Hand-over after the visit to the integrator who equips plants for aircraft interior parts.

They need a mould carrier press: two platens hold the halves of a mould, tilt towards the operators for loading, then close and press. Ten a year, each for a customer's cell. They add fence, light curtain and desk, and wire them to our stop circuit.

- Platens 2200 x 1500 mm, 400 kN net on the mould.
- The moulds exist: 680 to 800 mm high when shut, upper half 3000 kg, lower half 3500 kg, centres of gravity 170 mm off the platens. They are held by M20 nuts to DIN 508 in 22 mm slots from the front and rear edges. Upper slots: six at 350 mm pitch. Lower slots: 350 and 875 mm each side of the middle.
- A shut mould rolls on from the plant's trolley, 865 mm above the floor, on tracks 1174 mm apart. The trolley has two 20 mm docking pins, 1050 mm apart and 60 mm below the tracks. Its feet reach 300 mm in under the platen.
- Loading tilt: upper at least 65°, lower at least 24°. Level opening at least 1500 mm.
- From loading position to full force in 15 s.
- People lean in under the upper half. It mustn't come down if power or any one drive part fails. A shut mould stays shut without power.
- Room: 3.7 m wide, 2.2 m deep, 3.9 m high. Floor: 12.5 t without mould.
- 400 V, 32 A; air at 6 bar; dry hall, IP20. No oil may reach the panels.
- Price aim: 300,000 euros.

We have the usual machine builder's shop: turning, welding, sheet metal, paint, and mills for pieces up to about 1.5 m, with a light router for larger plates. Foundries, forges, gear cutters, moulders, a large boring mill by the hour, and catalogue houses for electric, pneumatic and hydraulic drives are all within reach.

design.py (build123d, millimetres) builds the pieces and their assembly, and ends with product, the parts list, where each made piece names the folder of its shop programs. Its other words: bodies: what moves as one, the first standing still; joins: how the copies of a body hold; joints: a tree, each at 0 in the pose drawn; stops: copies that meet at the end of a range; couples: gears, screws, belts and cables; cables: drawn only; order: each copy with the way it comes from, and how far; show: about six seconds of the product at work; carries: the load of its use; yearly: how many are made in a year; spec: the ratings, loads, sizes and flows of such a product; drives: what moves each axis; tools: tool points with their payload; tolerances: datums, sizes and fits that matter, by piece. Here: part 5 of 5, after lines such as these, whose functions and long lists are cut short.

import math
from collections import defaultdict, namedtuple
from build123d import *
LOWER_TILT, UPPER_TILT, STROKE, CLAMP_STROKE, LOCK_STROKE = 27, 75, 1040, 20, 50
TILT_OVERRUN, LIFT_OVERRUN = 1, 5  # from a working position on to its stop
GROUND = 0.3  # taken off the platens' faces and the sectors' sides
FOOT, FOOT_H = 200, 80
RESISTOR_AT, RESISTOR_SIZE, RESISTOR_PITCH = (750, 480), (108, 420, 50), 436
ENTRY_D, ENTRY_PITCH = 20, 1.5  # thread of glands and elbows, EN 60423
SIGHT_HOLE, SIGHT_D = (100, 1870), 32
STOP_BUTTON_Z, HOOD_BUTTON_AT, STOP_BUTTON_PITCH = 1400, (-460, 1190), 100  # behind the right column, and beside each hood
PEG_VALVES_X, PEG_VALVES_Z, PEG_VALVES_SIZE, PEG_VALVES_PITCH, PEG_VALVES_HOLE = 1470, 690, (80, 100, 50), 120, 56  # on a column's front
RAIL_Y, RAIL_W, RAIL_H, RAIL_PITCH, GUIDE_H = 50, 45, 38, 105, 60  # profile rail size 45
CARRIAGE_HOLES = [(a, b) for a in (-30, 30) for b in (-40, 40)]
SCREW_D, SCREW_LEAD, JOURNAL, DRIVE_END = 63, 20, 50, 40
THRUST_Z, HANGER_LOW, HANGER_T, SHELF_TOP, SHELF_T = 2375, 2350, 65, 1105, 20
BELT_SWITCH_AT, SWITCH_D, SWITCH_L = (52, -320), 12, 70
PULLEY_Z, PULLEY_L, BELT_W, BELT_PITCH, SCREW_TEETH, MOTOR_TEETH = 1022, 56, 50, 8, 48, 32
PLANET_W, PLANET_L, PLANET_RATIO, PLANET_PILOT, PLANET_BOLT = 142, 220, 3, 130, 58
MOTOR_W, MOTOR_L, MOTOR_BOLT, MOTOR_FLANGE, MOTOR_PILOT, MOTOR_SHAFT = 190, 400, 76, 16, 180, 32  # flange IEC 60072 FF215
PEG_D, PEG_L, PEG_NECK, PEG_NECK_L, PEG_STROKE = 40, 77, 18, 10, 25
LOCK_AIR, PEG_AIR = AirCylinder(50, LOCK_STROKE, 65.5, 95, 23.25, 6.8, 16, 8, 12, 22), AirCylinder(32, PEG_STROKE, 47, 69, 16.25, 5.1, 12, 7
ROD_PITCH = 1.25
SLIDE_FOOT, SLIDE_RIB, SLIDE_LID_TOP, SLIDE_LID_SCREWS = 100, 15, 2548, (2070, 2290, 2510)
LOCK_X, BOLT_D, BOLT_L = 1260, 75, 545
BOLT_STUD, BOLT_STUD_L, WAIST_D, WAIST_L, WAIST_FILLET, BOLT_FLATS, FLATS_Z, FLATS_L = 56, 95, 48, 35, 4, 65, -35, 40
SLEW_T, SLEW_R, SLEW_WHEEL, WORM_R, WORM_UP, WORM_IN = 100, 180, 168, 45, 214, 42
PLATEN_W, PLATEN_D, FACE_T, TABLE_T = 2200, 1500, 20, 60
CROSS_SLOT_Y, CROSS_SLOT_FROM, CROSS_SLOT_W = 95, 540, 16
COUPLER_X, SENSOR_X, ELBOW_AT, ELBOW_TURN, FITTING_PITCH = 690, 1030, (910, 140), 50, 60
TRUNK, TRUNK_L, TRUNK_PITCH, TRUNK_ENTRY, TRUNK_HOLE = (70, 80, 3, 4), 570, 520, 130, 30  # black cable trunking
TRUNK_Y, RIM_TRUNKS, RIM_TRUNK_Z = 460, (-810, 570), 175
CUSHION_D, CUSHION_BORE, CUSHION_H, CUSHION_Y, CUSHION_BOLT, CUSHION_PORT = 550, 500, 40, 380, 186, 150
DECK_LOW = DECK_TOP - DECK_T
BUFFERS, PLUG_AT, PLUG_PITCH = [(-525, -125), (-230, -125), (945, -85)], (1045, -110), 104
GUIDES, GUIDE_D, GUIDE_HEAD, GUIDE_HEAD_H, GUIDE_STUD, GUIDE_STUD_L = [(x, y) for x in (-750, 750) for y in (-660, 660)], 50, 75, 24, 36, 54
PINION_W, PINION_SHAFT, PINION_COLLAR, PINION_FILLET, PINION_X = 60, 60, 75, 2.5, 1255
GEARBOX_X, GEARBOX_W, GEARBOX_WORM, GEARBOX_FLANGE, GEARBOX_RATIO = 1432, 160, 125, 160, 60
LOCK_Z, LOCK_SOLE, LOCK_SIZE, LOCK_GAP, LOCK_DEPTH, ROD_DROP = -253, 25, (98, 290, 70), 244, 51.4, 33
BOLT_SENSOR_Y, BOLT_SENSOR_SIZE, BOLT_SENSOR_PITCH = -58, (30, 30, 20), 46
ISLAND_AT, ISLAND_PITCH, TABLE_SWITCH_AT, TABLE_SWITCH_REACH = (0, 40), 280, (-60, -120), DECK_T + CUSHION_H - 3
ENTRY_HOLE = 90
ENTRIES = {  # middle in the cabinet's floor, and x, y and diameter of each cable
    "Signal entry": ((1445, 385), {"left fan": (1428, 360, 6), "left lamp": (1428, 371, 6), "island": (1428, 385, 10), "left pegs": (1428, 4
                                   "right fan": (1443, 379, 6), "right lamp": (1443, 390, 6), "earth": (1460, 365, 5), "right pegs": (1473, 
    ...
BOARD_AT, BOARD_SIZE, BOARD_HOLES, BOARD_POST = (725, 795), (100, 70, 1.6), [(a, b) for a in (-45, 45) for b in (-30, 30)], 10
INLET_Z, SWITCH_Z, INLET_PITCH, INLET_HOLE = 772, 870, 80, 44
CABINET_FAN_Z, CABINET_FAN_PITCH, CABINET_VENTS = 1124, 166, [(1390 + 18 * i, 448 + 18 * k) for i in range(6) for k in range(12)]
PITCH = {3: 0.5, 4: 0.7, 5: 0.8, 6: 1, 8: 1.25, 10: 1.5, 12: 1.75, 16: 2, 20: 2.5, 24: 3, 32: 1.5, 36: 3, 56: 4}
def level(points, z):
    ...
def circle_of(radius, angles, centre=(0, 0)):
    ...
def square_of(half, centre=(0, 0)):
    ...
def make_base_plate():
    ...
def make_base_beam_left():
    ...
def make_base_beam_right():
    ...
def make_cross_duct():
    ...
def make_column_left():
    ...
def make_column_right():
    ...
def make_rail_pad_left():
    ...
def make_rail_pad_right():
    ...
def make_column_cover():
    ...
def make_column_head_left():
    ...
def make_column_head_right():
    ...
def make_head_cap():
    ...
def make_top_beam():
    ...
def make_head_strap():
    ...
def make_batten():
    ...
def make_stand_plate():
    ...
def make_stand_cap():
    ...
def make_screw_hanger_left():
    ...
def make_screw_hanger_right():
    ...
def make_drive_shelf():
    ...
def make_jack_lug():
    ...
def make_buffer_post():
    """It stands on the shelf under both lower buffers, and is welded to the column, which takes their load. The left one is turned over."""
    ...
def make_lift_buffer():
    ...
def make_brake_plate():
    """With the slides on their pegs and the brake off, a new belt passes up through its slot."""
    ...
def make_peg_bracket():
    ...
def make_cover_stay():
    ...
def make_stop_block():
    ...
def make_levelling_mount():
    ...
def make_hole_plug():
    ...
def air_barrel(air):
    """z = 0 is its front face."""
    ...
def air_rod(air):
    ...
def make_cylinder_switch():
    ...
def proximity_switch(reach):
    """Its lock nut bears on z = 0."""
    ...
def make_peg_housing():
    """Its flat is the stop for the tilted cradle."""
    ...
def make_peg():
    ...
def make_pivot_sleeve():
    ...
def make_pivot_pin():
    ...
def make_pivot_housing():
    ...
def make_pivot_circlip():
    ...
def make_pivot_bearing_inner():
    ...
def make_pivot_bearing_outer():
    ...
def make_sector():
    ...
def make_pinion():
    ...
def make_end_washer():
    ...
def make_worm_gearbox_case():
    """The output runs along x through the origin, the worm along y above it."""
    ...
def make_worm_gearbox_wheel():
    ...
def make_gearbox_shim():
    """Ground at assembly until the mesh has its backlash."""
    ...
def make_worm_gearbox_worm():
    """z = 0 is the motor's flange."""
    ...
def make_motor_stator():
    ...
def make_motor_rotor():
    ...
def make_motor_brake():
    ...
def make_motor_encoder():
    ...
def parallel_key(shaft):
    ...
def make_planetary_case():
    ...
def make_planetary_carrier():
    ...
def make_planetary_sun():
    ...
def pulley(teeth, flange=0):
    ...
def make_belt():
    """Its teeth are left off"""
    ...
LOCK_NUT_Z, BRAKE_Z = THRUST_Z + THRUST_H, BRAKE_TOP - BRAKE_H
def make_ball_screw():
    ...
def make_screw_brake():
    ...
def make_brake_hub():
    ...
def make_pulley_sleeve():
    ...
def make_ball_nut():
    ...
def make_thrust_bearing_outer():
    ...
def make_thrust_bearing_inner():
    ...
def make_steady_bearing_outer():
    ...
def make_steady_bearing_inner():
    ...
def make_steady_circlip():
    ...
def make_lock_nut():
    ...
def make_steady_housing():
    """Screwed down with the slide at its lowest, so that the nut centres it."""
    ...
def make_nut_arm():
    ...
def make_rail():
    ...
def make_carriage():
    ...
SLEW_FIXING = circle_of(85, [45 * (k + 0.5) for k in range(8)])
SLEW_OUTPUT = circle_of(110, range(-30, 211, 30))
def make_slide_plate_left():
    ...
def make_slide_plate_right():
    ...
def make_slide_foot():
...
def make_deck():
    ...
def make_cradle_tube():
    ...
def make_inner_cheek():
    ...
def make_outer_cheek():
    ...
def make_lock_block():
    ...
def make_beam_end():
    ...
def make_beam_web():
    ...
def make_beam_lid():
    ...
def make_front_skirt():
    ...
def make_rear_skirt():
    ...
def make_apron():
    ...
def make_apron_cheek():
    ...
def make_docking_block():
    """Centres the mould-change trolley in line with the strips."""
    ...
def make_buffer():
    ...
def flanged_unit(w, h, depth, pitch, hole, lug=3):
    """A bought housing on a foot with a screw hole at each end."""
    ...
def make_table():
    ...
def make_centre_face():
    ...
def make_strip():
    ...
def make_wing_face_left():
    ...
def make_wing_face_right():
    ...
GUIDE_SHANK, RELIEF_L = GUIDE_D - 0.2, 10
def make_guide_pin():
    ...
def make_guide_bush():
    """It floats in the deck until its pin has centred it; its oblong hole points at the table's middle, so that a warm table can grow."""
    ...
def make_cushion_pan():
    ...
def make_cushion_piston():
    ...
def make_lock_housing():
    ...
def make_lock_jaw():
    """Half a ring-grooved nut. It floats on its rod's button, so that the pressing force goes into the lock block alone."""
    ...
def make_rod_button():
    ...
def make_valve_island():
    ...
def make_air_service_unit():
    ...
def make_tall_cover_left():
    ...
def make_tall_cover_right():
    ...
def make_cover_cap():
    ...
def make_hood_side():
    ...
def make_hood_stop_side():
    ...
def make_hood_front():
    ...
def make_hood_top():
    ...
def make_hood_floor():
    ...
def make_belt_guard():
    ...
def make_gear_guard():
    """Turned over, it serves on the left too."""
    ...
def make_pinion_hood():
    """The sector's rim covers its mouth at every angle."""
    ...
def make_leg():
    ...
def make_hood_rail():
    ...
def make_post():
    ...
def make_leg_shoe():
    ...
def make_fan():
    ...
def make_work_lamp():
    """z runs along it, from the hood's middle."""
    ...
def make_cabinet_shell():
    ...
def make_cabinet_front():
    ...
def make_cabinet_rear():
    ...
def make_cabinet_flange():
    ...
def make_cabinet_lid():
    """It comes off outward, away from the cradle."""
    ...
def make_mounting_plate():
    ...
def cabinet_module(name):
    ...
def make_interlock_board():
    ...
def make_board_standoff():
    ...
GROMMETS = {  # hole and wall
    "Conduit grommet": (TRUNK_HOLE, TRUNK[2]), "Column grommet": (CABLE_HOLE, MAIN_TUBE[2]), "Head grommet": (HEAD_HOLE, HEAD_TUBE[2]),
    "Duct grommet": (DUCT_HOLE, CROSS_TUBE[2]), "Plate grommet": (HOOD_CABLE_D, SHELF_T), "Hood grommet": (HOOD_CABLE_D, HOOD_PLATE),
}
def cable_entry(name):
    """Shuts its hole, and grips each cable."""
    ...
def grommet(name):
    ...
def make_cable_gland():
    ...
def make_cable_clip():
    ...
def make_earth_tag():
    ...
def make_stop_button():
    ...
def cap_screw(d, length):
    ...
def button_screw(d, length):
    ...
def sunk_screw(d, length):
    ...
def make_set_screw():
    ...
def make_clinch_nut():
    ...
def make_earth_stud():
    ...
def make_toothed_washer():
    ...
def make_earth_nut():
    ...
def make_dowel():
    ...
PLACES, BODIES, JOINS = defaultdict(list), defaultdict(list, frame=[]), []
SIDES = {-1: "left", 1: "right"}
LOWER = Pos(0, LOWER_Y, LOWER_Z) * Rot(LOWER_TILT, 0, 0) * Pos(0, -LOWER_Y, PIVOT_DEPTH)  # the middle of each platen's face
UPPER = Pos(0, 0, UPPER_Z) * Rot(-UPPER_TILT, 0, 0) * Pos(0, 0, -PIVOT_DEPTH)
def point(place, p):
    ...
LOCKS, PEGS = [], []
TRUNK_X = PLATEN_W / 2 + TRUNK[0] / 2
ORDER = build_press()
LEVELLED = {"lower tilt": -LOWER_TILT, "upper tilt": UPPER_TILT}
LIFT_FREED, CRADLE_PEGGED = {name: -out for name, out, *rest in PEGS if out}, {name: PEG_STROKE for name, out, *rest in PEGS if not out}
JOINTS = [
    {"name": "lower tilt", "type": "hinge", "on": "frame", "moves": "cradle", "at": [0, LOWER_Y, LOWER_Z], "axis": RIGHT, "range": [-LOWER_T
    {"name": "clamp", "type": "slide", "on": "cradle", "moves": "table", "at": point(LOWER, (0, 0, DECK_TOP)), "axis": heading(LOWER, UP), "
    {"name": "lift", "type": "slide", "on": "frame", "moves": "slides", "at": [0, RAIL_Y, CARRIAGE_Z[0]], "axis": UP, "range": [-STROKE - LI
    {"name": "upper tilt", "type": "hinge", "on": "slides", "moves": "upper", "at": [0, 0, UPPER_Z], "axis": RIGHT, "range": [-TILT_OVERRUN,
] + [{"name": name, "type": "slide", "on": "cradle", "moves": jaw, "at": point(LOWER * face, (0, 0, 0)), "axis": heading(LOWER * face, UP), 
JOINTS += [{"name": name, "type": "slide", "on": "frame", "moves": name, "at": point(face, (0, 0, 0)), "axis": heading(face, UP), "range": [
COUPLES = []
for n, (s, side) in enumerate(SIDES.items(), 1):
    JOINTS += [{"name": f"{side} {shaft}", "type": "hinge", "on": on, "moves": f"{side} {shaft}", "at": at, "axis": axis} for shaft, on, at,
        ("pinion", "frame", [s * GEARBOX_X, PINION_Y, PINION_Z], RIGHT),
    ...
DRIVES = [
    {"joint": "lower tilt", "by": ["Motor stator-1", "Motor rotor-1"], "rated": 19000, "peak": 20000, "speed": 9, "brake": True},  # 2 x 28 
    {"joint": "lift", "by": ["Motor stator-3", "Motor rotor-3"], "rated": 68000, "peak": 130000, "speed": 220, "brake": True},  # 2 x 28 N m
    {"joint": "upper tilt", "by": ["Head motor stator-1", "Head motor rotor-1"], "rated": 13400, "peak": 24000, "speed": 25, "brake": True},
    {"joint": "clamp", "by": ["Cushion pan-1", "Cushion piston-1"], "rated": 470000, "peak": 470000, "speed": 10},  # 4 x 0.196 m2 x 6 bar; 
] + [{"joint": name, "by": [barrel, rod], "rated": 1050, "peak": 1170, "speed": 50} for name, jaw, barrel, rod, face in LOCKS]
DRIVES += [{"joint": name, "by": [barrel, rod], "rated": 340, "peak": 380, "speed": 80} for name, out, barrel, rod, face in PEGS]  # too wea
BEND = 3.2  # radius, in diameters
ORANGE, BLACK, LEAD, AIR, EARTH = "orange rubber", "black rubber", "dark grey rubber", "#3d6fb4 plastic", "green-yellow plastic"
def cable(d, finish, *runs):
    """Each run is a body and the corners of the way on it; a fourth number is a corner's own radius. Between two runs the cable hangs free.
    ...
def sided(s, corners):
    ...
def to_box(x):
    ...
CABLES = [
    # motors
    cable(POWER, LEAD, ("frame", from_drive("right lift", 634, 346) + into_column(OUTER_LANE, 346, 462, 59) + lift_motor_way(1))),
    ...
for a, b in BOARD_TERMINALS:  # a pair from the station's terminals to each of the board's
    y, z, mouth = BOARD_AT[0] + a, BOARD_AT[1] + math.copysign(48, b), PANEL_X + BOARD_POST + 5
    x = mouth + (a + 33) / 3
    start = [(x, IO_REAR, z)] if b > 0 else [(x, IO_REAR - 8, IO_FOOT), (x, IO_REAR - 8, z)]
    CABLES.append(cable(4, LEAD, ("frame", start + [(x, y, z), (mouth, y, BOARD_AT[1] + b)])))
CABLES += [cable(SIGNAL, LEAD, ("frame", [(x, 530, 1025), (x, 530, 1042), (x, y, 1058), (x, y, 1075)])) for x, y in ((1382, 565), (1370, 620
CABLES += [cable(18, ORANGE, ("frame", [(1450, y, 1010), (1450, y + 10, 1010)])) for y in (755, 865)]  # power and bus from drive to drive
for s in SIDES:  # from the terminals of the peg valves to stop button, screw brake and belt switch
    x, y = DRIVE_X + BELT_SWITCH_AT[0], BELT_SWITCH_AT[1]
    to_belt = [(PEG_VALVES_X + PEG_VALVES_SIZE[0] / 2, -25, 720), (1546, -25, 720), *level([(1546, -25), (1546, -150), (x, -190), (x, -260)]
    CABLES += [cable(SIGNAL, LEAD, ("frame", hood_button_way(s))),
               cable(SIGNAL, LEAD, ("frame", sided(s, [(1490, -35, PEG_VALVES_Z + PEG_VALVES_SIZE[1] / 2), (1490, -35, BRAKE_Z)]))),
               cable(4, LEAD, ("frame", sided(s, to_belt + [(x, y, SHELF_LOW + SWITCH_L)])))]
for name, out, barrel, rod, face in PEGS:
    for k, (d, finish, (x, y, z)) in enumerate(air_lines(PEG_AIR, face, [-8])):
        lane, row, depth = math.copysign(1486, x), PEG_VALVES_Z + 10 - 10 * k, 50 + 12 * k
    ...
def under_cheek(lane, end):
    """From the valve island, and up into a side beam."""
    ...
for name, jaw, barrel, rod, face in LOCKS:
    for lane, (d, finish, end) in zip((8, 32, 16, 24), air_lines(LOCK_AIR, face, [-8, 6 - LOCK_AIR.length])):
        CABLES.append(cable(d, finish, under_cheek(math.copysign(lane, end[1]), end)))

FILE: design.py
CABLES += [cable(4, LEAD, under_cheek(0, (s * LOCK_X, BOLT_SENSOR_Y, LOCK_Z - LOCK_SIZE[2] - BOLT_SENSOR_SIZE[2]))) for s in SIDES]
CABLES.append(cable(4, LEAD, ("cradle", [(TABLE_SWITCH_AT[0], -20, -175), (*TABLE_SWITCH_AT, -175), (*TABLE_SWITCH_AT, DECK_LOW + TABLE_SWITCH_REACH - SWITCH_L)])))
CABLES.append(cable(8, LEAD, ("cradle", [(60, -20, -170), (60, -200, -170), (PLUG_AT[0], -260, -410), (PLUG_AT[0], -480, -410), (1010, -781, -230), (1010, -781, PLUG_AT[1] - 43)])))  # mould socket
for x, y in CUSHION_PORTS:
    lane = ISLAND_AT[1] + math.copysign(45, y)
    CABLES.append(cable(12, AIR, ("cradle", sided(math.copysign(1, x), [(125, lane, -165), (200, lane, -165)]) + [(x, y, -225), (x, y, DECK_LOW - 15)])))
for s, (hose, lead) in ((-1, (-880, -910)), (1, (-820, -850))):  # a mould sensor's lead runs through trunking, conduit and elbow to the platen's back
    entry = (TRUNK_X, TRUNK_Y - TRUNK_ENTRY)
    conduit = [(*entry, -100, BEND * 24), *level(circle_of(45, [90 - ELBOW_TURN], ELBOW_AT), -30)]
    sensor = [(SENSOR_X + 50, CROSS_SLOT_Y, -17), (TRUNK_X, CROSS_SLOT_Y, -17), (TRUNK_X, 150, TRUNK_Z), (*entry, TRUNK_Z), *conduit, (*ELBOW_AT, -30), (*ELBOW_AT, 190)]
    row = 165 + 25 * s
    CABLES += [cable(24, BLACK, ("upper", sided(s, [(*entry, 10), *conduit]))),
               cable(5, BLACK, ("upper", sided(s, sensor) + [(lead, ELBOW_AT[1], row)] * (s > 0) + to_box(lead))),
               cable(8, AIR, ("upper", [(s * COUPLER_X, CROSS_SLOT_Y, GROUND), (s * COUPLER_X, CROSS_SLOT_Y, row), (hose, CROSS_SLOT_Y, row)] + to_box(hose)))]

# ================================================================ what is made and what is bought
S355, S235, DC01, C45, ALLOY, ALUMINIUM = "structural steel S355", "mild steel S235", "steel DC01", "steel C45", "alloy steel 42CrMo4", "aluminium 6061-T6"
WHITE, PALE, GREY, DARK, PLATED = "#f3f2ef paint", "#e2e9ee paint", "#aaa8a4 paint", "#7d7b78 paint", "#e1edf4 paint"
MADE = [
    (S355, WHITE, ["Base plate", "Base beam left", "Base beam right", "Cross duct", "Column left", "Column right", "Column head left", "Column head right", "Head cap", "Head strap", "Top beam",
                   "Batten", "Stand plate", "Stand cap", "Screw hanger left", "Screw hanger right", "Drive shelf", "Cover stay", "Pivot sleeve",
                   "Rail pad left", "Rail pad right", "Peg bracket", "Brake plate", "Buffer post", "Jack lug",
                   "Slide plate left", "Slide plate right", "Slide foot", "Slide rib", "Slide rear rib", "Nut arm",
                   "Upper tube", "Upper end", "Upper doubler", "Upper back", "Upper rim", "Upper rib", "Upper web", "Stop post", "Hose bracket", "Box stand",
                   "Deck", "Cradle tube", "Inner cheek", "Outer cheek", "Lock block", "Beam end", "Beam web", "Beam lid", "Front skirt", "Rear skirt"]),
    (S355, PLATED, ["Upper backing", "Upper face", "Table", "Slot floor", "Centre face", "Strip", "Wing face left", "Wing face right"]),
    (S235, WHITE, ["Leg", "Hood floor", "Column cover"]),
    (S235, PALE, ["Tall cover left", "Tall cover right", "Hood top", "Hood rail", "Apron", "Apron cheek"]),
    (S235, DARK, ["Cabinet shell", "Cabinet front", "Cabinet rear", "Cabinet flange"]),
    (S235, "zinc steel", ["Post", "Pulley sleeve", "Mounting plate"]),
    (S235, "ground steel", ["Gearbox shim"]),
    (DC01, PALE, ["Cover cap", "Hood side", "Hood stop side", "Belt guard", "Gear guard", "Pinion hood"]),
    (DC01, WHITE, ["Hood front", "Slide lid"]),
    (DC01, DARK, ["Cabinet lid"]),
    (C45, "blackened steel", ["Pivot housing", "Steady housing", "Trunnion", "Centre pin", "End washer", "Guide pin", "Lock housing", "Rod button", "Peg housing"]),
    (ALLOY, "blackened steel", ["Pivot pin", "Pinion", "Lock jaw", "Stop block", "Peg"]),
    ("phosphor bronze", "bronze", ["Guide bush"]),
    ("case-hardening steel 16MnCr5", "blackened steel", ["Sector"]),
    (ALLOY, "#8a8034 zinc steel", ["Lock bolt"]),
    (ALUMINIUM, "#2f5590 anodised aluminium", ["Docking block"]),
    ("aluminium 6063-T6", "black paint", ["Trunking"]),
    ("FR4", "green plastic", ["Interlock board"]),
]


def thread(d, spots, z0, z1, male=False, pitch=None):
    return [{"male": male, "d": d, "pitch": pitch or PITCH[d], "from": [x, y, z0], "to": [x, y, z1]} for x, y in spots]


def bought(name, finish, kg, threads=None, material="steel"):
    return {"bought": name, "material": material, "finish": finish, "grams": 1000 * kg, **({"threads": threads} if threads else {})}


def rod_thread(air):
    return thread(air.stud, CENTRE, air.projection, air.projection + air.stud_length, True, ROD_PITCH)


CENTRE = [(0, 0)]
SERVO = "servo motor 190 flange, 400 V, 28 N m, 3000 rpm, 18 A, with 24 V spring brake 60 N m and multi-turn absolute encoder"
SLEW = "slew drive worm gearbox 72:1 with planetary stage 10:1 and servo motor 400 V, 15 N m, 3000 rpm, 10 A, with 24 V brake 24 N m and absolute encoder; hollow, sealed, on two taper roller bearings 180 x 250 x 45 for 700 kN radial and 50 kN m of tilting moment"
WORM_GEARBOX = "worm gearbox size 125, 60:1, 1200 N m, hollow shaft 60 on taper roller bearings for 30 kN, with shaft seals"
PLANETARY = "planetary gearbox size 142, 3:1, 300 N m, with shaft seals"
BALL_SCREW = "ball screw and nut 63 x 20 with wipers, 160 kN"
RAIL = "profile roller rail and carriages 45 with steel end plates, 1580 long, 92 kN"
PIVOT = "spherical plain bearing GE 80, sealed, 80 x 120 x 55"
THRUST = "axial angular contact ball bearing for screw mounting, double row, sealed, 50 x 140 x 54"
STEADY = "ball bearing 6010-2RS, 50 x 80 x 16"
CUSHION = "diaphragm air cushion cylinder 500 x 20, 6 bar, 118 kN"
AIR_CYLINDER = "compact air cylinder 50 x 50 with outside thread M12 x 1.25 and two reed switches"
PEG_CYLINDER = "compact air cylinder 32 x 25, single-acting with its rod out, with outside thread M10 x 1.25 and two reed switches"
BRAKE = "spring-applied twin-disc safety brake 200 N m, 24 V, 60 W, bore 40, with release switch"
BOUGHT = {
    "Levelling mount": bought("wedge levelling mount 200 x 200 x 80, 60 kN", "#e8de2a paint", 16, thread(20, CENTRE, FOOT_H, FOOT_H - 40), "cast iron"),
    "Hole plug": bought("blanking plug M32 x 1.5", "dark grey plastic", 0.008, thread(SIGHT_D, CENTRE, 0, -10, True), "PA6"),
    "Motor stator": bought(SERVO, GREY, 27),
    "Motor rotor": bought(SERVO, "bright steel", 11),
    "Motor brake": bought(SERVO, "black steel", 4.5),
    "Motor encoder": bought(SERVO, "aluminium", 0.25),
    "Slew housing": bought(SLEW, GREY, 48, thread(16, SLEW_FIXING, 0, 25), "ductile iron"),
    "Slew wheel": bought(SLEW, "black steel", 30, thread(16, SLEW_OUTPUT, SLEW_T, SLEW_T - 36)),
    "Slew worm": bought(SLEW, "bright steel", 11),
    "Slew cap": bought(SLEW, GREY, 3),
    "Slew oil plug": bought(SLEW, "#8a2a22 plastic", 0.01, material="PA6"),
    "Slew grease box": bought(SLEW, WHITE, 1),
    "Slew stage": bought(SLEW, GREY, 6),
    "Head motor stator": bought(SLEW, GREY, 12),
    "Head motor rotor": bought(SLEW, "bright steel", 5),
    "Head motor brake": bought(SLEW, "black steel", 2.6),
    "Head motor encoder": bought(SLEW, "aluminium", 0.15),
    "Worm gearbox case": bought(WORM_GEARBOX, GREY, 52, [{"male": False, "d": 12, "pitch": PITCH[12], "from": [a, GEARBOX_FLANGE, GEARBOX_WORM + b], "to": [a, GEARBOX_FLANGE - 24, GEARBOX_WORM + b]} for a, b in square_of(MOTOR_BOLT)], "cast iron"),
    "Worm gearbox wheel": bought(WORM_GEARBOX, "bronze", 14, material="phosphor bronze"),
    "Worm gearbox worm": bought(WORM_GEARBOX, "bright steel", 3.5),
    "Planetary case": bought(PLANETARY, "black steel", 14, thread(12, square_of(PLANET_BOLT), 0, 24) + thread(12, square_of(MOTOR_BOLT), PLANET_L, PLANET_L - 24)),
    "Planetary carrier": bought(PLANETARY, "bright steel", 5, thread(12, CENTRE, PULLEY_Z + 0.5 - SHELF_TOP, PULLEY_Z + 30 - SHELF_TOP)),
    "Planetary sun": bought(PLANETARY, "bright steel", 1.7),
    "Ball screw": bought(BALL_SCREW, "bright steel", 31, thread(12, CENTRE, BRAKE_Z + 0.5, BRAKE_Z + 30) + thread(JOURNAL, CENTRE, LOCK_NUT_Z + 23, LOCK_NUT_Z - 3, True, 1.5)),
    "Ball nut": bought(BALL_SCREW, "grey steel", 4.8),
    "Screw brake": bought(BRAKE, "black steel", 8),
    "Brake hub": bought(BRAKE, "bright steel", 2),
    "Lift buffer": bought("polyurethane buffer 40 x 30, 95 Shore A, with stud M8", "yellow rubber", 0.06, thread(8, CENTRE, 0, -16, True), "rubber"),
    "Lock nut": bought("precision lock nut M50 x 1.5 with locking pins", "black steel", 0.35, thread(JOURNAL, CENTRE, 0, 20, pitch=1.5)),
    "Rail": bought(RAIL, "ground steel", 15, material="bearing steel"),
    "Carriage": bought(RAIL, "ground steel", 3.2, thread(10, CARRIAGE_HOLES, GUIDE_H, GUIDE_H - 18), "bearing steel"),
    "Pivot bearing outer": bought(PIVOT, "ground steel", 1.1, material="bearing steel"),
    "Pivot bearing inner": bought(PIVOT, "ground steel", 1.2, material="bearing steel"),
    "Thrust bearing outer": bought(THRUST, "ground steel", 3.6, material="bearing steel"),
    "Thrust bearing inner": bought(THRUST, "ground steel", 1.1, material="bearing steel"),
    "Steady bearing outer": bought(STEADY, "ground steel", 0.16, material="bearing steel"),
    "Steady bearing inner": bought(STEADY, "ground steel", 0.1, material="bearing steel"),
    "Pivot circlip": bought("bore circlip DIN 472 120 x 4, groove 124 x 4.15", "blackened spring steel", 0.085, material="spring steel"),
    "Steady circlip": bought("bore circlip DIN 472 80 x 2.5, groove 83.5 x 2.65", "blackened spring steel", 0.024, material="spring steel"),
    "Screw pulley": bought("timing pulley HTD 8M, 48 teeth, 50 mm belt, bore 40, keyway", "black steel", 4.1),
    "Motor pulley": bought("timing pulley HTD 8M, 32 teeth, 50 mm belt, bore 40, keyway", "black steel", 1.5),
    "Belt": bought("timing belt HTD 8M, 50 wide, endless, 1160 long, carbon cord", "black rubber", 0.28, material="rubber"),
    "Motor key": bought("parallel key DIN6885 A 10 x 8 x 45", "bright steel", 0.027),
    "Pulley key": bought("parallel key DIN6885 A 12 x 8 x 45", "bright steel", 0.032),
    "Pinion key": bought("parallel key DIN6885 A 18 x 11 x 100", "bright steel", 0.15),
    "Cushion pan": bought(CUSHION, "aluminium", 7.5, thread(10, square_of(CUSHION_BOLT), 0, 20), "aluminium"),
    "Cushion piston": bought(CUSHION, "aluminium", 15, thread(12, CENTRE, CUSHION_H, CUSHION_H - 26), "aluminium"),
    "Lock cylinder": bought(AIR_CYLINDER, "aluminium", 0.7, material="aluminium"),
    "Lock rod": bought(AIR_CYLINDER, "stainless steel", 0.2, rod_thread(LOCK_AIR)),
    "Lock switch": bought(AIR_CYLINDER, "black plastic", 0.005, material="PA6"),
    "Peg cylinder": bought(PEG_CYLINDER, "aluminium", 0.28, material="aluminium"),
    "Peg rod": bought(PEG_CYLINDER, "stainless steel", 0.065, rod_thread(PEG_AIR)),
    "Peg switch": bought(PEG_CYLINDER, "black plastic", 0.005, material="PA6"),
    "Peg valves": bought("valve block 24 V with two 3/2 valves that vent when off, and terminals, 3 W", "aluminium", 0.7, material="aluminium"),
    "Bolt sensor": bought("inductive sensor, block type, 24 V, 15 mm range, with floating contact", "black plastic", 0.05, material="PBT"),
    "Table switch": bought("inductive sensor M12 x 1, 24 V, 4 mm range", "nickel-plated", 0.03, thread(SWITCH_D, CENTRE, 0, -TABLE_SWITCH_REACH, True, 1), "brass"),
    "Belt switch": bought("optical sensor M12 x 1, 24 V, 20 mm range", "nickel-plated", 0.03, thread(SWITCH_D, CENTRE, 0, -SHELF_T, True, 1), "brass"),
    "Valve island": bought("pneumatic valve island 24 V: proportional clamp valve 0 to 10 V with pilot check valves that hold when off, pressure transducer 4 to 20 mA, bistable 5/2 lock valves, 10 W", "aluminium", 3.5, material="aluminium"),
    "Air service unit": bought("air filter regulator G1/2 with lockable dump valve, relief valve 6.5 bar and four outlets", "grey plastic", 1.4, material="aluminium"),
    "Buffer": bought("rubber buffer 42 x 20 with stud M8", "black rubber", 0.05, thread(8, CENTRE, 0, -9, True), "rubber"),  # its stud is steel
    "Mould socket": bought("heavy-duty mould socket, 10 pins, 24 V", "#9c9caa paint", 0.5, material="aluminium"),
    "Mould coupler": bought("vacuum and air coupler block G1/2", "brass", 2.6, material="brass"),
    "Mould sensor": bought("inductive mould sensor, block type, 24 V", "#5fa878 plastic", 0.2, material="PBT"),
    "Conduit elbow": bought("conduit elbow M20 x 1.5 for corrugated conduit 25", "black plastic", 0.04, thread(ENTRY_D, CENTRE, 0, -14, True, ENTRY_PITCH), "PA6"),
    "Junction box": bought("steel terminal box 610 x 430 x 170 with terminals, air valves and a vacuum ejector, IP65", WHITE, 13),
    "Leg shoe": bought("ribbed tube foot for 100 x 50 x 4", "black plastic", 0.25, material="PA6"),
    "Fan": bought("axial fan 200 x 200 x 60, 24 V, 30 W, with finger guard", "black plastic", 1.1, material="PBT"),
    "Cabinet fan": bought("surface-mounted cabinet fan 24 V, 10 W, with filter and finger guard", "grey plastic", 0.5, material="PBT"),
    "Work lamp": bought("LED machine lamp 1050 long, 24 V, 20 W, with clamps", WHITE, 2.8, material="aluminium"),
    "Servo drive": bought("flat double-axis servo drive 400 V, 2 x 18 A, 36 A peak, with brake outputs, braking chopper, safe torque off and safely limited position", "dark grey plastic", 5.5, material="aluminium"),
    "Braking resistor": bought("braking resistor 33 ohm, 1 kW, 15 kW for 5 s, in a touch guard, with thermal switch", "zinc steel", 3.5),
    "Earth bar": bought("earth terminal bar, 8 ways", "brass", 0.12, material="brass"),
    "Toothed washer": bought("toothed lock washer DIN 6798 A 5.3", "zinc steel", 0.0003, material="spring steel"),
    "Earth tag": bought("crimp ring terminal M5, 4 to 6 mm2", "tin", 0.002, material="copper"),
    "Power supply": bought("power supply 400 V to 24 V, 25 A, fused", "aluminium", 1.1, material="aluminium"),
    "Branch breaker": bought("electronic circuit breaker 24 V, 8 channels of 1 to 10 A", "grey plastic", 0.2, material="PA6"),
    "Safety relay": bought("safety relay, two channels, 24 V", "yellow plastic", 0.3, material="PA6"),
    "Contactor": bought("contactor, 3 poles, 400 V 38 A, coil 24 V", "grey plastic", 0.55, material="PA6"),
    "IO station": bought("remote input and output station 24 V, 32 in, 16 out (8 of 4 A for brakes, fans and lamps, 8 of 0.5 A), 2 analogue in, 2 analogue out, with feed-through terminals", "grey plastic", 0.6, material="PA6"),
    "Supply inlet": bought("keyed heavy-duty inlet 400 V 32 A with earth, bus and guard contacts", "aluminium", 0.5, material="aluminium"),
    "Main switch": bought("main switch with circuit breaker, 3 poles, 400 V 32 A", "red plastic", 0.4, material="PA6"),
    "Stop station": bought("emergency stop station, 40 mm head, 2 NC", "yellow plastic", 0.2, material="PC"),
    "Stop button": bought("emergency stop station, 40 mm head, 2 NC", "red plastic", 0.02, material="PA6"),
    **{name: bought(f"rubber grommet for a hole of {d} in a wall of {wall}", "black rubber", round(d * (wall + 10) * 1.1e-5, 3), material="rubber") for name, (d, wall) in GROMMETS.items()},
    **{name: bought(f"snap-in cable entry gland plate for a hole of {ENTRY_HOLE}, {len(cables)} cables, with strain relief to EN 62444", "grey rubber", 0.1, material="rubber") for name, (middle, cables) in ENTRIES.items()},
    "Cable gland": bought("brass cable gland M20 x 1.5, cable 7 to 13 mm, IP68", "nickel-plated", 0.047, thread(ENTRY_D, CENTRE, 0, -7, True, ENTRY_PITCH), "brass"),
    "Cable clip": bought("rubber-lined P-clip for cable 10, hole M6", "zinc steel", 0.008),
    "Board standoff": bought("male-female hexagon standoff M3 x 10", "brass", 0.002, thread(3, CENTRE, 0, -5, True) + thread(3, CENTRE, BOARD_POST, BOARD_POST - 7), "brass"),
    "Dowel": {"bought": "ISO2338 16x60"},  # m6 in H7, driven in with retaining compound; drawn size on size
    "Clinch nut": {"bought": "CLINCH M5"},
    "Earth stud": {"bought": "STUD M5x12"},
    "Earth nut": {"bought": "ISO4032 M5"},
    "Set screw": {"bought": "ISO4026 M8x12"},
}
SCREW_STANDARDS = {"Screw": "ISO4762", "Button screw": "ISO7380", "Sunk screw": "ISO10642"}  # class 10.9, set with medium threadlocker
PIECES = {name: {"folder": name.lower().replace(" ", "_"), "material": material, "finish": finish} for material, finish, names in MADE for name in names}
PIECES["Lock bolt"]["threads"] = thread(BOLT_STUD, CENTRE, BOLT_STUD_L, WAIST_L, True)
PIECES["Slide foot"]["threads"] = thread(BOLT_STUD, CENTRE, 0, SLIDE_FOOT)
PIECES["Guide pin"]["threads"] = thread(GUIDE_STUD, CENTRE, GUIDE_STUD_L, RELIEF_L, True)
PIECES["Table"]["threads"] = thread(GUIDE_STUD, GUIDES, 0, TABLE_T)
PIECES |= BOUGHT
PIECES |= {name: {"bought": f"{SCREW_STANDARDS[kind]} {size}", "finish": "zinc steel"} for name in PLACES for kind, _, size in [name.rpartition(" ")] if kind in SCREW_STANDARDS and size[0] == "M"}


def copies(name, piece):
    return [place * piece for place in PLACES[name]]


if __name__ == "__main__":
    assembly = Compound(children=[
        *copies("Levelling mount", make_levelling_mount()),  # Levelling mount
        *copies("Base plate", make_base_plate()),  # Base plate
        *copies("Cross duct", make_cross_duct()),  # Cross duct
        *copies("Base beam left", make_base_beam_left()),  # Base beam left
        *copies("Column left", make_column_left()),  # Column left
        *copies("Pivot sleeve", make_pivot_sleeve()),  # Pivot sleeve
        *copies("Batten", make_batten()),  # Batten
        *copies("Cover stay", make_cover_stay()),  # Cover stay
        *copies("Rail pad left", make_rail_pad_left()),  # Rail pad left
        *copies("Peg bracket", make_peg_bracket()),  # Peg bracket
        *copies("Brake plate", make_brake_plate()),  # Brake plate
        *copies("Drive shelf", make_drive_shelf()),  # Drive shelf
        *copies("Buffer post", make_buffer_post()),  # Buffer post
        *copies("Jack lug", make_jack_lug()),  # Jack lug
        *copies("Screw hanger left", make_screw_hanger_left()),  # Screw hanger left
        *copies("Column head left", make_column_head_left()),  # Column head left
        *copies("Head cap", make_head_cap()),  # Head cap
        *copies("Head strap", make_head_strap()),  # Head strap
        *copies("Base beam right", make_base_beam_right()),  # Base beam right
        *copies("Column right", make_column_right()),  # Column right
        *copies("Rail pad right", make_rail_pad_right()),  # Rail pad right
        *copies("Screw hanger right", make_screw_hanger_right()),  # Screw hanger right
        *copies("Column head right", make_column_head_right()),  # Column head right
        *copies("Top beam", make_top_beam()),  # Top beam
        *copies("Duct grommet", grommet("Duct grommet")),  # Duct grommet
        *copies("Column grommet", grommet("Column grommet")),  # Column grommet
        *copies("Head grommet", grommet("Head grommet")),  # Head grommet
        *copies("Plate grommet", grommet("Plate grommet")),  # Plate grommet
        *copies("Cable gland", make_cable_gland()),  # Cable gland
        *copies("Earth tag", make_earth_tag()),  # Earth tag
        *copies("Toothed washer", make_toothed_washer()),  # Toothed washer
        *copies("Braking resistor", flanged_unit(*RESISTOR_SIZE, RESISTOR_PITCH, 6)),  # Braking resistor
        *copies("Rail", make_rail()),  # Rail
        *copies("Carriage", make_carriage()),  # Carriage
        *copies("Lift buffer", make_lift_buffer()),  # Lift buffer
        *copies("Pinion", make_pinion()),  # Pinion
        *copies("Pinion key", parallel_key(PINION_SHAFT)),  # Pinion key
        *copies("Gearbox shim", make_gearbox_shim()),  # Gearbox shim
        *copies("Worm gearbox case", make_worm_gearbox_case()),  # Worm gearbox case
        *copies("Worm gearbox wheel", make_worm_gearbox_wheel()),  # Worm gearbox wheel
        *copies("Worm gearbox worm", make_worm_gearbox_worm()),  # Worm gearbox worm
        *copies("End washer", make_end_washer()),  # End washer
        *copies("Motor stator", make_motor_stator()),  # Motor stator
        *copies("Motor rotor", make_motor_rotor()),  # Motor rotor
        *copies("Motor brake", make_motor_brake()),  # Motor brake
        *copies("Motor encoder", make_motor_encoder()),  # Motor encoder
        *copies("Motor key", parallel_key(MOTOR_SHAFT)),  # Motor key
        *copies("Gear guard", make_gear_guard()),  # Gear guard
        *copies("Pinion hood", make_pinion_hood()),  # Pinion hood
        *copies("Peg housing", make_peg_housing()),  # Peg housing
        *copies("Peg cylinder", air_barrel(PEG_AIR)),  # Peg cylinder
        *copies("Peg rod", air_rod(PEG_AIR)),  # Peg rod
        *copies("Peg switch", make_cylinder_switch()),  # Peg switch
        *copies("Peg", make_peg()),  # Peg
        *copies("Hole plug", make_hole_plug()),  # Hole plug
        *copies("Deck", make_deck()),  # Deck
        *copies("Cradle tube", make_cradle_tube()),  # Cradle tube
        *copies("Inner cheek", make_inner_cheek()),  # Inner cheek
        *copies("Lock block", make_lock_block()),  # Lock block
        *copies("Beam end", make_beam_end()),  # Beam end
        *copies("Beam web", make_beam_web()),  # Beam web
        *copies("Outer cheek", make_outer_cheek()),  # Outer cheek
        *copies("Beam lid", make_beam_lid()),  # Beam lid
        *copies("Front skirt", make_front_skirt()),  # Front skirt
        *copies("Rear skirt", make_rear_skirt()),  # Rear skirt
        *copies("Lock housing", make_lock_housing()),  # Lock housing
        *copies("Lock cylinder", air_barrel(LOCK_AIR)),  # Lock cylinder
        *copies("Lock rod", air_rod(LOCK_AIR)),  # Lock rod
        *copies("Lock switch", make_cylinder_switch()),  # Lock switch
        *copies("Rod button", make_rod_button()),  # Rod button
        *copies("Lock jaw", make_lock_jaw()),  # Lock jaw
        *copies("Bolt sensor", flanged_unit(*BOLT_SENSOR_SIZE, BOLT_SENSOR_PITCH, 5)),  # Bolt sensor
        *copies("Sector", make_sector()),  # Sector
        *copies("Dowel", make_dowel()),  # Dowel
        *copies("Pivot housing", make_pivot_housing()),  # Pivot housing

        *copies("Pivot bearing outer", make_pivot_bearing_outer()),  # Pivot bearing outer
        *copies("Pivot bearing inner", make_pivot_bearing_inner()),  # Pivot bearing inner
        *copies("Pivot circlip", make_pivot_circlip()),  # Pivot circlip
        *copies("Stop block", make_stop_block()),  # Stop block
        *copies("Table switch", proximity_switch(TABLE_SWITCH_REACH)),  # Table switch
        *copies("Cushion pan", make_cushion_pan()),  # Cushion pan
        *copies("Cushion piston", make_cushion_piston()),  # Cushion piston
        *copies("Valve island", make_valve_island()),  # Valve island
        *copies("Table", make_table()),  # Table
        *copies("Slot floor", make_slot_floor()),  # Slot floor
        *copies("Centre face", make_centre_face()),  # Centre face
        *copies("Wing face left", make_wing_face_left()),  # Wing face left
        *copies("Wing face right", make_wing_face_right()),  # Wing face right
        *copies("Guide bush", make_guide_bush()),  # Guide bush
        *copies("Guide pin", make_guide_pin()),  # Guide pin
        *copies("Strip", make_strip()),  # Strip
        *copies("Apron", make_apron()),  # Apron
        *copies("Apron cheek", make_apron_cheek()),  # Apron cheek
        *copies("Docking block", make_docking_block()),  # Docking block
        *copies("Buffer", make_buffer()),  # Buffer
        *copies("Mould socket", flanged_unit(110, 86, 36, PLUG_PITCH, 6)),  # Mould socket
        *copies("Pivot pin", make_pivot_pin()),  # Pivot pin
        *copies("Set screw", make_set_screw()),  # Set screw
        *copies("Stand plate", make_stand_plate()),  # Stand plate
        *copies("Stand cap", make_stand_cap()),  # Stand cap
        *copies("Air service unit", make_air_service_unit()),  # Air service unit
        *copies("Cabinet shell", make_cabinet_shell()),  # Cabinet shell
        *copies("Clinch nut", make_clinch_nut()),  # Clinch nut
        *copies("Cabinet front", make_cabinet_front()),  # Cabinet front
        *copies("Cabinet rear", make_cabinet_rear()),  # Cabinet rear
        *copies("Cabinet flange", make_cabinet_flange()),  # Cabinet flange
        *copies("Earth stud", make_earth_stud()),  # Earth stud
        *copies("Earth nut", make_earth_nut()),  # Earth nut
        *copies("Signal entry", cable_entry("Signal entry")),  # Signal entry
        *copies("Head entry", cable_entry("Head entry")),  # Head entry
        *copies("Lift entry", cable_entry("Lift entry")),  # Lift entry
        *copies("Tilt entry", cable_entry("Tilt entry")),  # Tilt entry
        *copies("Supply inlet", flanged_unit(100, 62, 34, INLET_PITCH, 5)),  # Supply inlet
        *copies("Main switch", flanged_unit(62, 62, 40, INLET_PITCH, 5)),  # Main switch
        *copies("Cabinet fan", flanged_unit(140, 150, 40, CABINET_FAN_PITCH, 5)),  # Cabinet fan
        *copies("Mounting plate", make_mounting_plate()),  # Mounting plate
        *copies("Board standoff", make_board_standoff()),  # Board standoff
        *copies("Interlock board", make_interlock_board()),  # Interlock board
        *copies("Servo drive", cabinet_module("Servo drive")),  # Servo drive
        *copies("Power supply", cabinet_module("Power supply")),  # Power supply
        *copies("Safety relay", cabinet_module("Safety relay")),  # Safety relay
        *copies("Branch breaker", cabinet_module("Branch breaker")),  # Branch breaker
        *copies("Contactor", cabinet_module("Contactor")),  # Contactor
        *copies("IO station", cabinet_module("IO station")),  # IO station
        *copies("Earth bar", cabinet_module("Earth bar")),  # Earth bar
        *copies("Cabinet lid", make_cabinet_lid()),  # Cabinet lid
        *copies("Slide foot", make_slide_foot()),  # Slide foot
        *copies("Slide plate left", make_slide_plate_left()),  # Slide plate left
        *copies("Slide rib", make_slide_rib()),  # Slide rib
        *copies("Slide rear rib", make_slide_rear_rib()),  # Slide rear rib
        *copies("Lock bolt", make_lock_bolt()),  # Lock bolt
        *copies("Cable clip", make_cable_clip()),  # Cable clip
        *copies("Slew housing", make_slew_housing()),  # Slew housing
        *copies("Slew wheel", make_slew_wheel()),  # Slew wheel
        *copies("Slew worm", make_slew_worm()),  # Slew worm
        *copies("Head motor rotor", make_head_motor_rotor()),  # Head motor rotor
        *copies("Slew cap", make_slew_cap()),  # Slew cap
        *copies("Slew oil plug", make_slew_oil_plug()),  # Slew oil plug
        *copies("Slew grease box", make_slew_grease_box()),  # Slew grease box
        *copies("Slew stage", make_slew_stage()),  # Slew stage
        *copies("Head motor stator", make_head_motor_stator()),  # Head motor stator
        *copies("Head motor brake", make_head_motor_brake()),  # Head motor brake
        *copies("Head motor encoder", make_head_motor_encoder()),  # Head motor encoder
        *copies("Trunnion", make_trunnion()),  # Trunnion
        *copies("Steady housing", make_steady_housing()),  # Steady housing
        *copies("Steady bearing outer", make_steady_bearing_outer()),  # Steady bearing outer
        *copies("Steady bearing inner", make_steady_bearing_inner()),  # Steady bearing inner
        *copies("Steady circlip", make_steady_circlip()),  # Steady circlip
        *copies("Ball screw", make_ball_screw()),  # Ball screw
        *copies("Ball nut", make_ball_nut()),  # Ball nut
        *copies("Nut arm", make_nut_arm()),  # Nut arm
        *copies("Pulley key", parallel_key(DRIVE_END)),  # Pulley key
        *copies("Screw pulley", pulley(SCREW_TEETH)),  # Screw pulley
        *copies("Pulley sleeve", make_pulley_sleeve()),  # Pulley sleeve
        *copies("Thrust bearing outer", make_thrust_bearing_outer()),  # Thrust bearing outer
        *copies("Thrust bearing inner", make_thrust_bearing_inner()),  # Thrust bearing inner
        *copies("Lock nut", make_lock_nut()),  # Lock nut
        *copies("Planetary case", make_planetary_case()),  # Planetary case
        *copies("Planetary carrier", make_planetary_carrier()),  # Planetary carrier
        *copies("Planetary sun", make_planetary_sun()),  # Planetary sun
        *copies("Motor pulley", pulley(MOTOR_TEETH, flange=2)),  # Motor pulley
        *copies("Belt", make_belt()),  # Belt
        *copies("Belt switch", proximity_switch(SHELF_T)),  # Belt switch
        *copies("Screw brake", make_screw_brake()),  # Screw brake
        *copies("Brake hub", make_brake_hub()),  # Brake hub
        *copies("Peg valves", flanged_unit(*PEG_VALVES_SIZE, PEG_VALVES_PITCH, 6)),  # Peg valves
        *copies("Belt guard", make_belt_guard()),  # Belt guard
        *copies("Slide lid", make_slide_lid()),  # Slide lid
        *copies("Slide plate right", make_slide_plate_right()),  # Slide plate right
        *copies("Upper backing", make_upper_backing()),  # Upper backing
        *copies("Upper tube", make_upper_tube()),  # Upper tube
        *copies("Upper web", make_upper_web()),  # Upper web
        *copies("Upper doubler", make_upper_doubler()),  # Upper doubler
        *copies("Upper back", make_upper_back()),  # Upper back
        *copies("Upper end", make_upper_end()),  # Upper end
        *copies("Stop post", make_stop_post()),  # Stop post
        *copies("Upper rib", make_upper_rib()),  # Upper rib
        *copies("Upper rim", make_upper_rim()),  # Upper rim
        *copies("Hose bracket", make_hose_bracket()),  # Hose bracket
        *copies("Box stand", make_box_stand()),  # Box stand
        *copies("Trunking", make_trunking()),  # Trunking
        *copies("Upper face", make_upper_face()),  # Upper face
        *copies("Junction box", make_junction_box()),  # Junction box
        *copies("Mould coupler", make_mould_coupler()),  # Mould coupler
        *copies("Mould sensor", make_mould_sensor()),  # Mould sensor
        *copies("Conduit elbow", make_conduit_elbow()),  # Conduit elbow
        *copies("Conduit grommet", grommet("Conduit grommet")),  # Conduit grommet
        *copies("Centre pin", make_centre_pin()),  # Centre pin
        *copies("Tall cover left", make_tall_cover_left()),  # Tall cover left
        *copies("Cover cap", make_cover_cap()),  # Cover cap
        *copies("Hood floor", make_hood_floor()),  # Hood floor
        *copies("Leg", make_leg()),  # Leg
        *copies("Hood grommet", grommet("Hood grommet")),  # Hood grommet
        *copies("Leg shoe", make_leg_shoe()),  # Leg shoe
        *copies("Post", make_post()),  # Post
        *copies("Hood front", make_hood_front()),  # Hood front
        *copies("Hood top", make_hood_top()),  # Hood top
        *copies("Fan", make_fan()),  # Fan
        *copies("Hood side", make_hood_side()),  # Hood side
        *copies("Hood rail", make_hood_rail()),  # Hood rail
        *copies("Hood stop side", make_hood_stop_side()),  # Hood stop side
        *copies("Work lamp", make_work_lamp()),  # Work lamp
        *copies("Stop station", flanged_unit(80, 80, 56, STOP_BUTTON_PITCH, 5)),  # Stop station
        *copies("Stop button", make_stop_button()),  # Stop button
        *copies("Column cover", make_column_cover()),  # Column cover
        *copies("Tall cover right", make_tall_cover_right()),  # Tall cover right
        *copies("Button screw M5x8", button_screw(5, 8)),  # Button screw M5x8
        *copies("Button screw M5x10", button_screw(5, 10)),  # Button screw M5x10
        *copies("Button screw M6x12", button_screw(6, 12)),  # Button screw M6x12
        *copies("Screw M3x6", cap_screw(3, 6)),  # Screw M3x6
        *copies("Screw M5x75", cap_screw(5, 75)),  # Screw M5x75
        *copies("Screw M6x35", cap_screw(6, 35)),  # Screw M6x35
        *copies("Screw M6x70", cap_screw(6, 70)),  # Screw M6x70
        *copies("Screw M6x80", cap_screw(6, 80)),  # Screw M6x80
        *copies("Screw M6x110", cap_screw(6, 110)),  # Screw M6x110
        *copies("Screw M8x20", cap_screw(8, 20)),  # Screw M8x20
        *copies("Screw M8x25", cap_screw(8, 25)),  # Screw M8x25
        *copies("Screw M8x35", cap_screw(8, 35)),  # Screw M8x35
        *copies("Screw M8x100", cap_screw(8, 100)),  # Screw M8x100
        *copies("Screw M10x20", cap_screw(10, 20)),  # Screw M10x20
        *copies("Screw M10x25", cap_screw(10, 25)),  # Screw M10x25
        *copies("Screw M10x35", cap_screw(10, 35)),  # Screw M10x35
        *copies("Screw M10x40", cap_screw(10, 40)),  # Screw M10x40
        *copies("Screw M10x45", cap_screw(10, 45)),  # Screw M10x45
        *copies("Screw M10x60", cap_screw(10, 60)),  # Screw M10x60
        *copies("Screw M10x75", cap_screw(10, 75)),  # Screw M10x75
        *copies("Screw M10x90", cap_screw(10, 90)),  # Screw M10x90
        *copies("Screw M10x110", cap_screw(10, 110)),  # Screw M10x110
        *copies("Screw M12x30", cap_screw(12, 30)),  # Screw M12x30
        *copies("Screw M12x35", cap_screw(12, 35)),  # Screw M12x35
        *copies("Screw M12x40", cap_screw(12, 40)),  # Screw M12x40
        *copies("Screw M12x75", cap_screw(12, 75)),  # Screw M12x75
        *copies("Screw M16x35", cap_screw(16, 35)),  # Screw M16x35
        *copies("Screw M16x50", cap_screw(16, 50)),  # Screw M16x50
        *copies("Screw M16x60", cap_screw(16, 60)),  # Screw M16x60
        *copies("Screw M16x70", cap_screw(16, 70)),  # Screw M16x70
        *copies("Screw M16x160", cap_screw(16, 160)),  # Screw M16x160
        *copies("Screw M20x80", cap_screw(20, 80)),  # Screw M20x80
        *copies("Sunk screw M12x35", sunk_screw(12, 35)),  # Sunk screw M12x35
        *copies("Sunk screw M12x40", sunk_screw(12, 40)),  # Sunk screw M12x40
        *copies("Sunk screw M12x75", sunk_screw(12, 75)),  # Sunk screw M12x75
        *copies("Sunk screw M12x80", sunk_screw(12, 80)),  # Sunk screw M12x80
    ])

LOCKED, UNLOCKED = {lock[0]: LOCK_STROKE for lock in LOCKS}, {lock[0]: 0 for lock in LOCKS}
product = {
    "name": "Tilting-platen mould carrier press",
    "yearly": 10,
    "pieces": PIECES,
    "bodies": dict(BODIES),
    "joins": JOINS,  # the welds are MAG fillet and butt welds; their beads and bevels aren't drawn
    "joints": JOINTS,
    "couples": COUPLES,
    "drives": DRIVES,
    "stops": [
        {"joint": "lift", "at": LIFT_OVERRUN, "between": ["Nut arm-1", "Lift buffer-1"]},
        {"joint": "lift", "at": -STROKE - LIFT_OVERRUN, "between": ["Nut arm-1", "Lift buffer-3"]},
        {"joint": "lower tilt", "at": -LOWER_TILT, "between": ["Stop block-1", "Stop block-5"]},
        {"joint": "lower tilt", "at": TILT_OVERRUN, "between": ["Stop block-2", "Peg housing-1"]},
        {"joint": "upper tilt", "at": UPPER_TILT + TILT_OVERRUN, "between": ["Stop post-1", "Slide rear rib-1"]},
        {"joint": "upper tilt", "at": -TILT_OVERRUN, "between": ["Stop post-2", "Slide rear rib-1"]},
        {"joint": "clamp", "at": 0, "between": ["Cushion piston-1", "Cushion pan-1"]},
        {"joint": "clamp", "at": CLAMP_STROKE, "between": ["Guide pin-1", "Guide bush-1"]},
    ] + [{"joint": name, "at": end, "between": [rod, barrel]} for name, jaw, barrel, rod, face in LOCKS for end in (0, LOCK_STROKE)]
    + [{"joint": name, "at": end - out, "between": [rod, barrel]} for name, out, barrel, rod, face in PEGS for end in (0, PEG_STROKE)],
    "tools": [  # the middle of each half of a mould 680 high
        {"on": "Upper face-1", "at": point(UPPER, (0, 0, -170)), "payload_kg": 3000},
        {"on": "Centre face-1", "at": point(LOWER, (0, 0, 170)), "payload_kg": 3500},
    ],
    # 400 V three-phase, 32 A (27 A while lifting): supply inlet, main switch with breaker, two contactors in series, three double-axis drives
    #   on one DC bus. Lowering gives back 52 kJ at 11 kW: drive 2's chopper, 8 mm cable, braking resistor.
    # Earth, 6 mm2: inlet, earth bar, and a wire each to cabinet, lid and frame; motors, slides and platens by a core of their cables.
    # 24 V, 25 A: power supply, fed behind the main switch, then the branch breaker: motor brakes 6 A (set to 8), screw brakes 5 A (6), drives' logic 3 A (4),
    #   hood fans and lamps 4.2 A (6), valves 1 A (2), sensors and relays 1.5 A (2), cabinet fan 0.4 A (1), mould socket (1); cores of 0.5 mm2 to 4 A, else 1.5.
    # Air, 6 bar: filter regulator; 12 mm hose to the valve island, on to the cushions, and two of 6 mm to each lock cylinder; 8 mm hoses to the peg valves,
    #   and 6 mm to each peg; 10 mm hose to the terminal box, whose valves and ejector give air or vacuum to the couplers by 8 mm hoses.
    # Each motor has one hybrid cable for its phases, earth, brake and encoder; its drive switches the brake and reads the encoder:
    #   upper tilt, 10 A, 18 A peak: drive 1, 4 x 1.5 mm2, 13 mm, up the right column, the left one on along the top beam, then a hanging loop
    #   lift, 18 A, 35 A peak: drive 2, 4 x 4 mm2, 16 mm, through the columns' feet into the hoods, the left one through the cross duct
    #   lower tilt, 18 A, limited to 19 A peak: drive 3, 4 x 4 mm2, 16 mm, the left one through the cross duct
    # Three stop buttons (6 mm cables, those on the hoods by way of the peg valves' 10 mm multicores), and the plant's fence and light curtain by way of
    #   the inlet: through the station's terminals to the safety relay, which drops both contactors, the drives' torque and the supply of brakes and valves.
    #   All eight brakes fall in, the pegs spring out, the check valves keep the cushions filled and the locks stay as they are.
    # Screw brakes, 200 N m against a load of 105: 6 mm cables and the same multicores from outputs 1 and 2. They open only while the lift runs and
    #   both belt switches (4 mm cables, inputs 1 and 2) see their belts; their release switches are inputs 3 and 4.
    # Peg valves: outputs 3 to 6. Peg switches: 4 mm cables, inputs 5 to 12. The guard opens only with the slides pegged; a mould rolls on only with the cradle pegged.
    # Hood fans and lamps: 6 mm cables from outputs 7 to 10. Cabinet fan: 4 mm cable from the branch breaker.
    # Valve island, by its 10 mm multicore, which also serves the mould socket: lock valves on outputs 11 and 12, clamp filling and venting on 13 and 14,
    #   set-point on analogue output 1, pressure on analogue input 1. Table switch: 4 mm cable, input 13; the locks open only with the table down.
    # Lock switches and bolt sensors: 4 mm cables to the island. The four "open" switches are inputs 14 to 17. The floating contacts of the four "shut"
    #   switches and both bolt sensors lie in series on the interlock board, whose two force-guided relays pass the filling valve's current; inputs 18 and 19
    #   read the chain and the relays' break contacts. Mould sensors and couplers' valves: the terminal box's 10 mm multicore, inputs 20 and 21, outputs 15 and 16.
    # The lift stops at the ring of the bolts next above the mould. While the cushions fill, its drives carry only the weight, so that the slides rise 2 mm
    #   until the rings bear on the jaws, and the jaws on the lock blocks.
    "cables": CABLES,
    "order": ORDER,
    # Sectors and nut arms are screwed tight first; then their dowel holes are reamed through both pieces.
    "tolerances": {"together": [["Outer cheek", "Sector"], ["Slide plate left", "Nut arm"], ["Slide plate right", "Nut arm"]]},
    "show": [
        {"move": LEVELLED, "seconds": 1.1},
        {"move": LIFT_FREED | CRADLE_PEGGED, "seconds": 0.2},
        {"move": {"lift": -STROKE}, "seconds": 1.1},
        {"move": LOCKED, "seconds": 0.3},
        {"move": {"clamp": CLAMP_STROKE}, "seconds": 0.4},
        {"move": {"clamp": 0}, "seconds": 0.3},
        {"move": UNLOCKED, "seconds": 0.3},
        {"move": {"lift": 0}, "seconds": 1.1},
        {"move": {peg[0]: 0 for peg in PEGS}, "seconds": 0.2},
        {"move": {"lower tilt": 0, "upper tilt": 0}, "seconds": 1.1},
    ],
    "carries": [{"on": ["Centre face-1", "Wing face left-1", "Wing face right-1"], "newtons": 34300}, {"on": ["Upper face-1"], "newtons": 29400}],  # the mould halves
    "spec": {"grams": 11_000_000, "volts": 400, "ip": 20, "loads": [{"joint": "clamp", "newtons": 400_000}]},
}
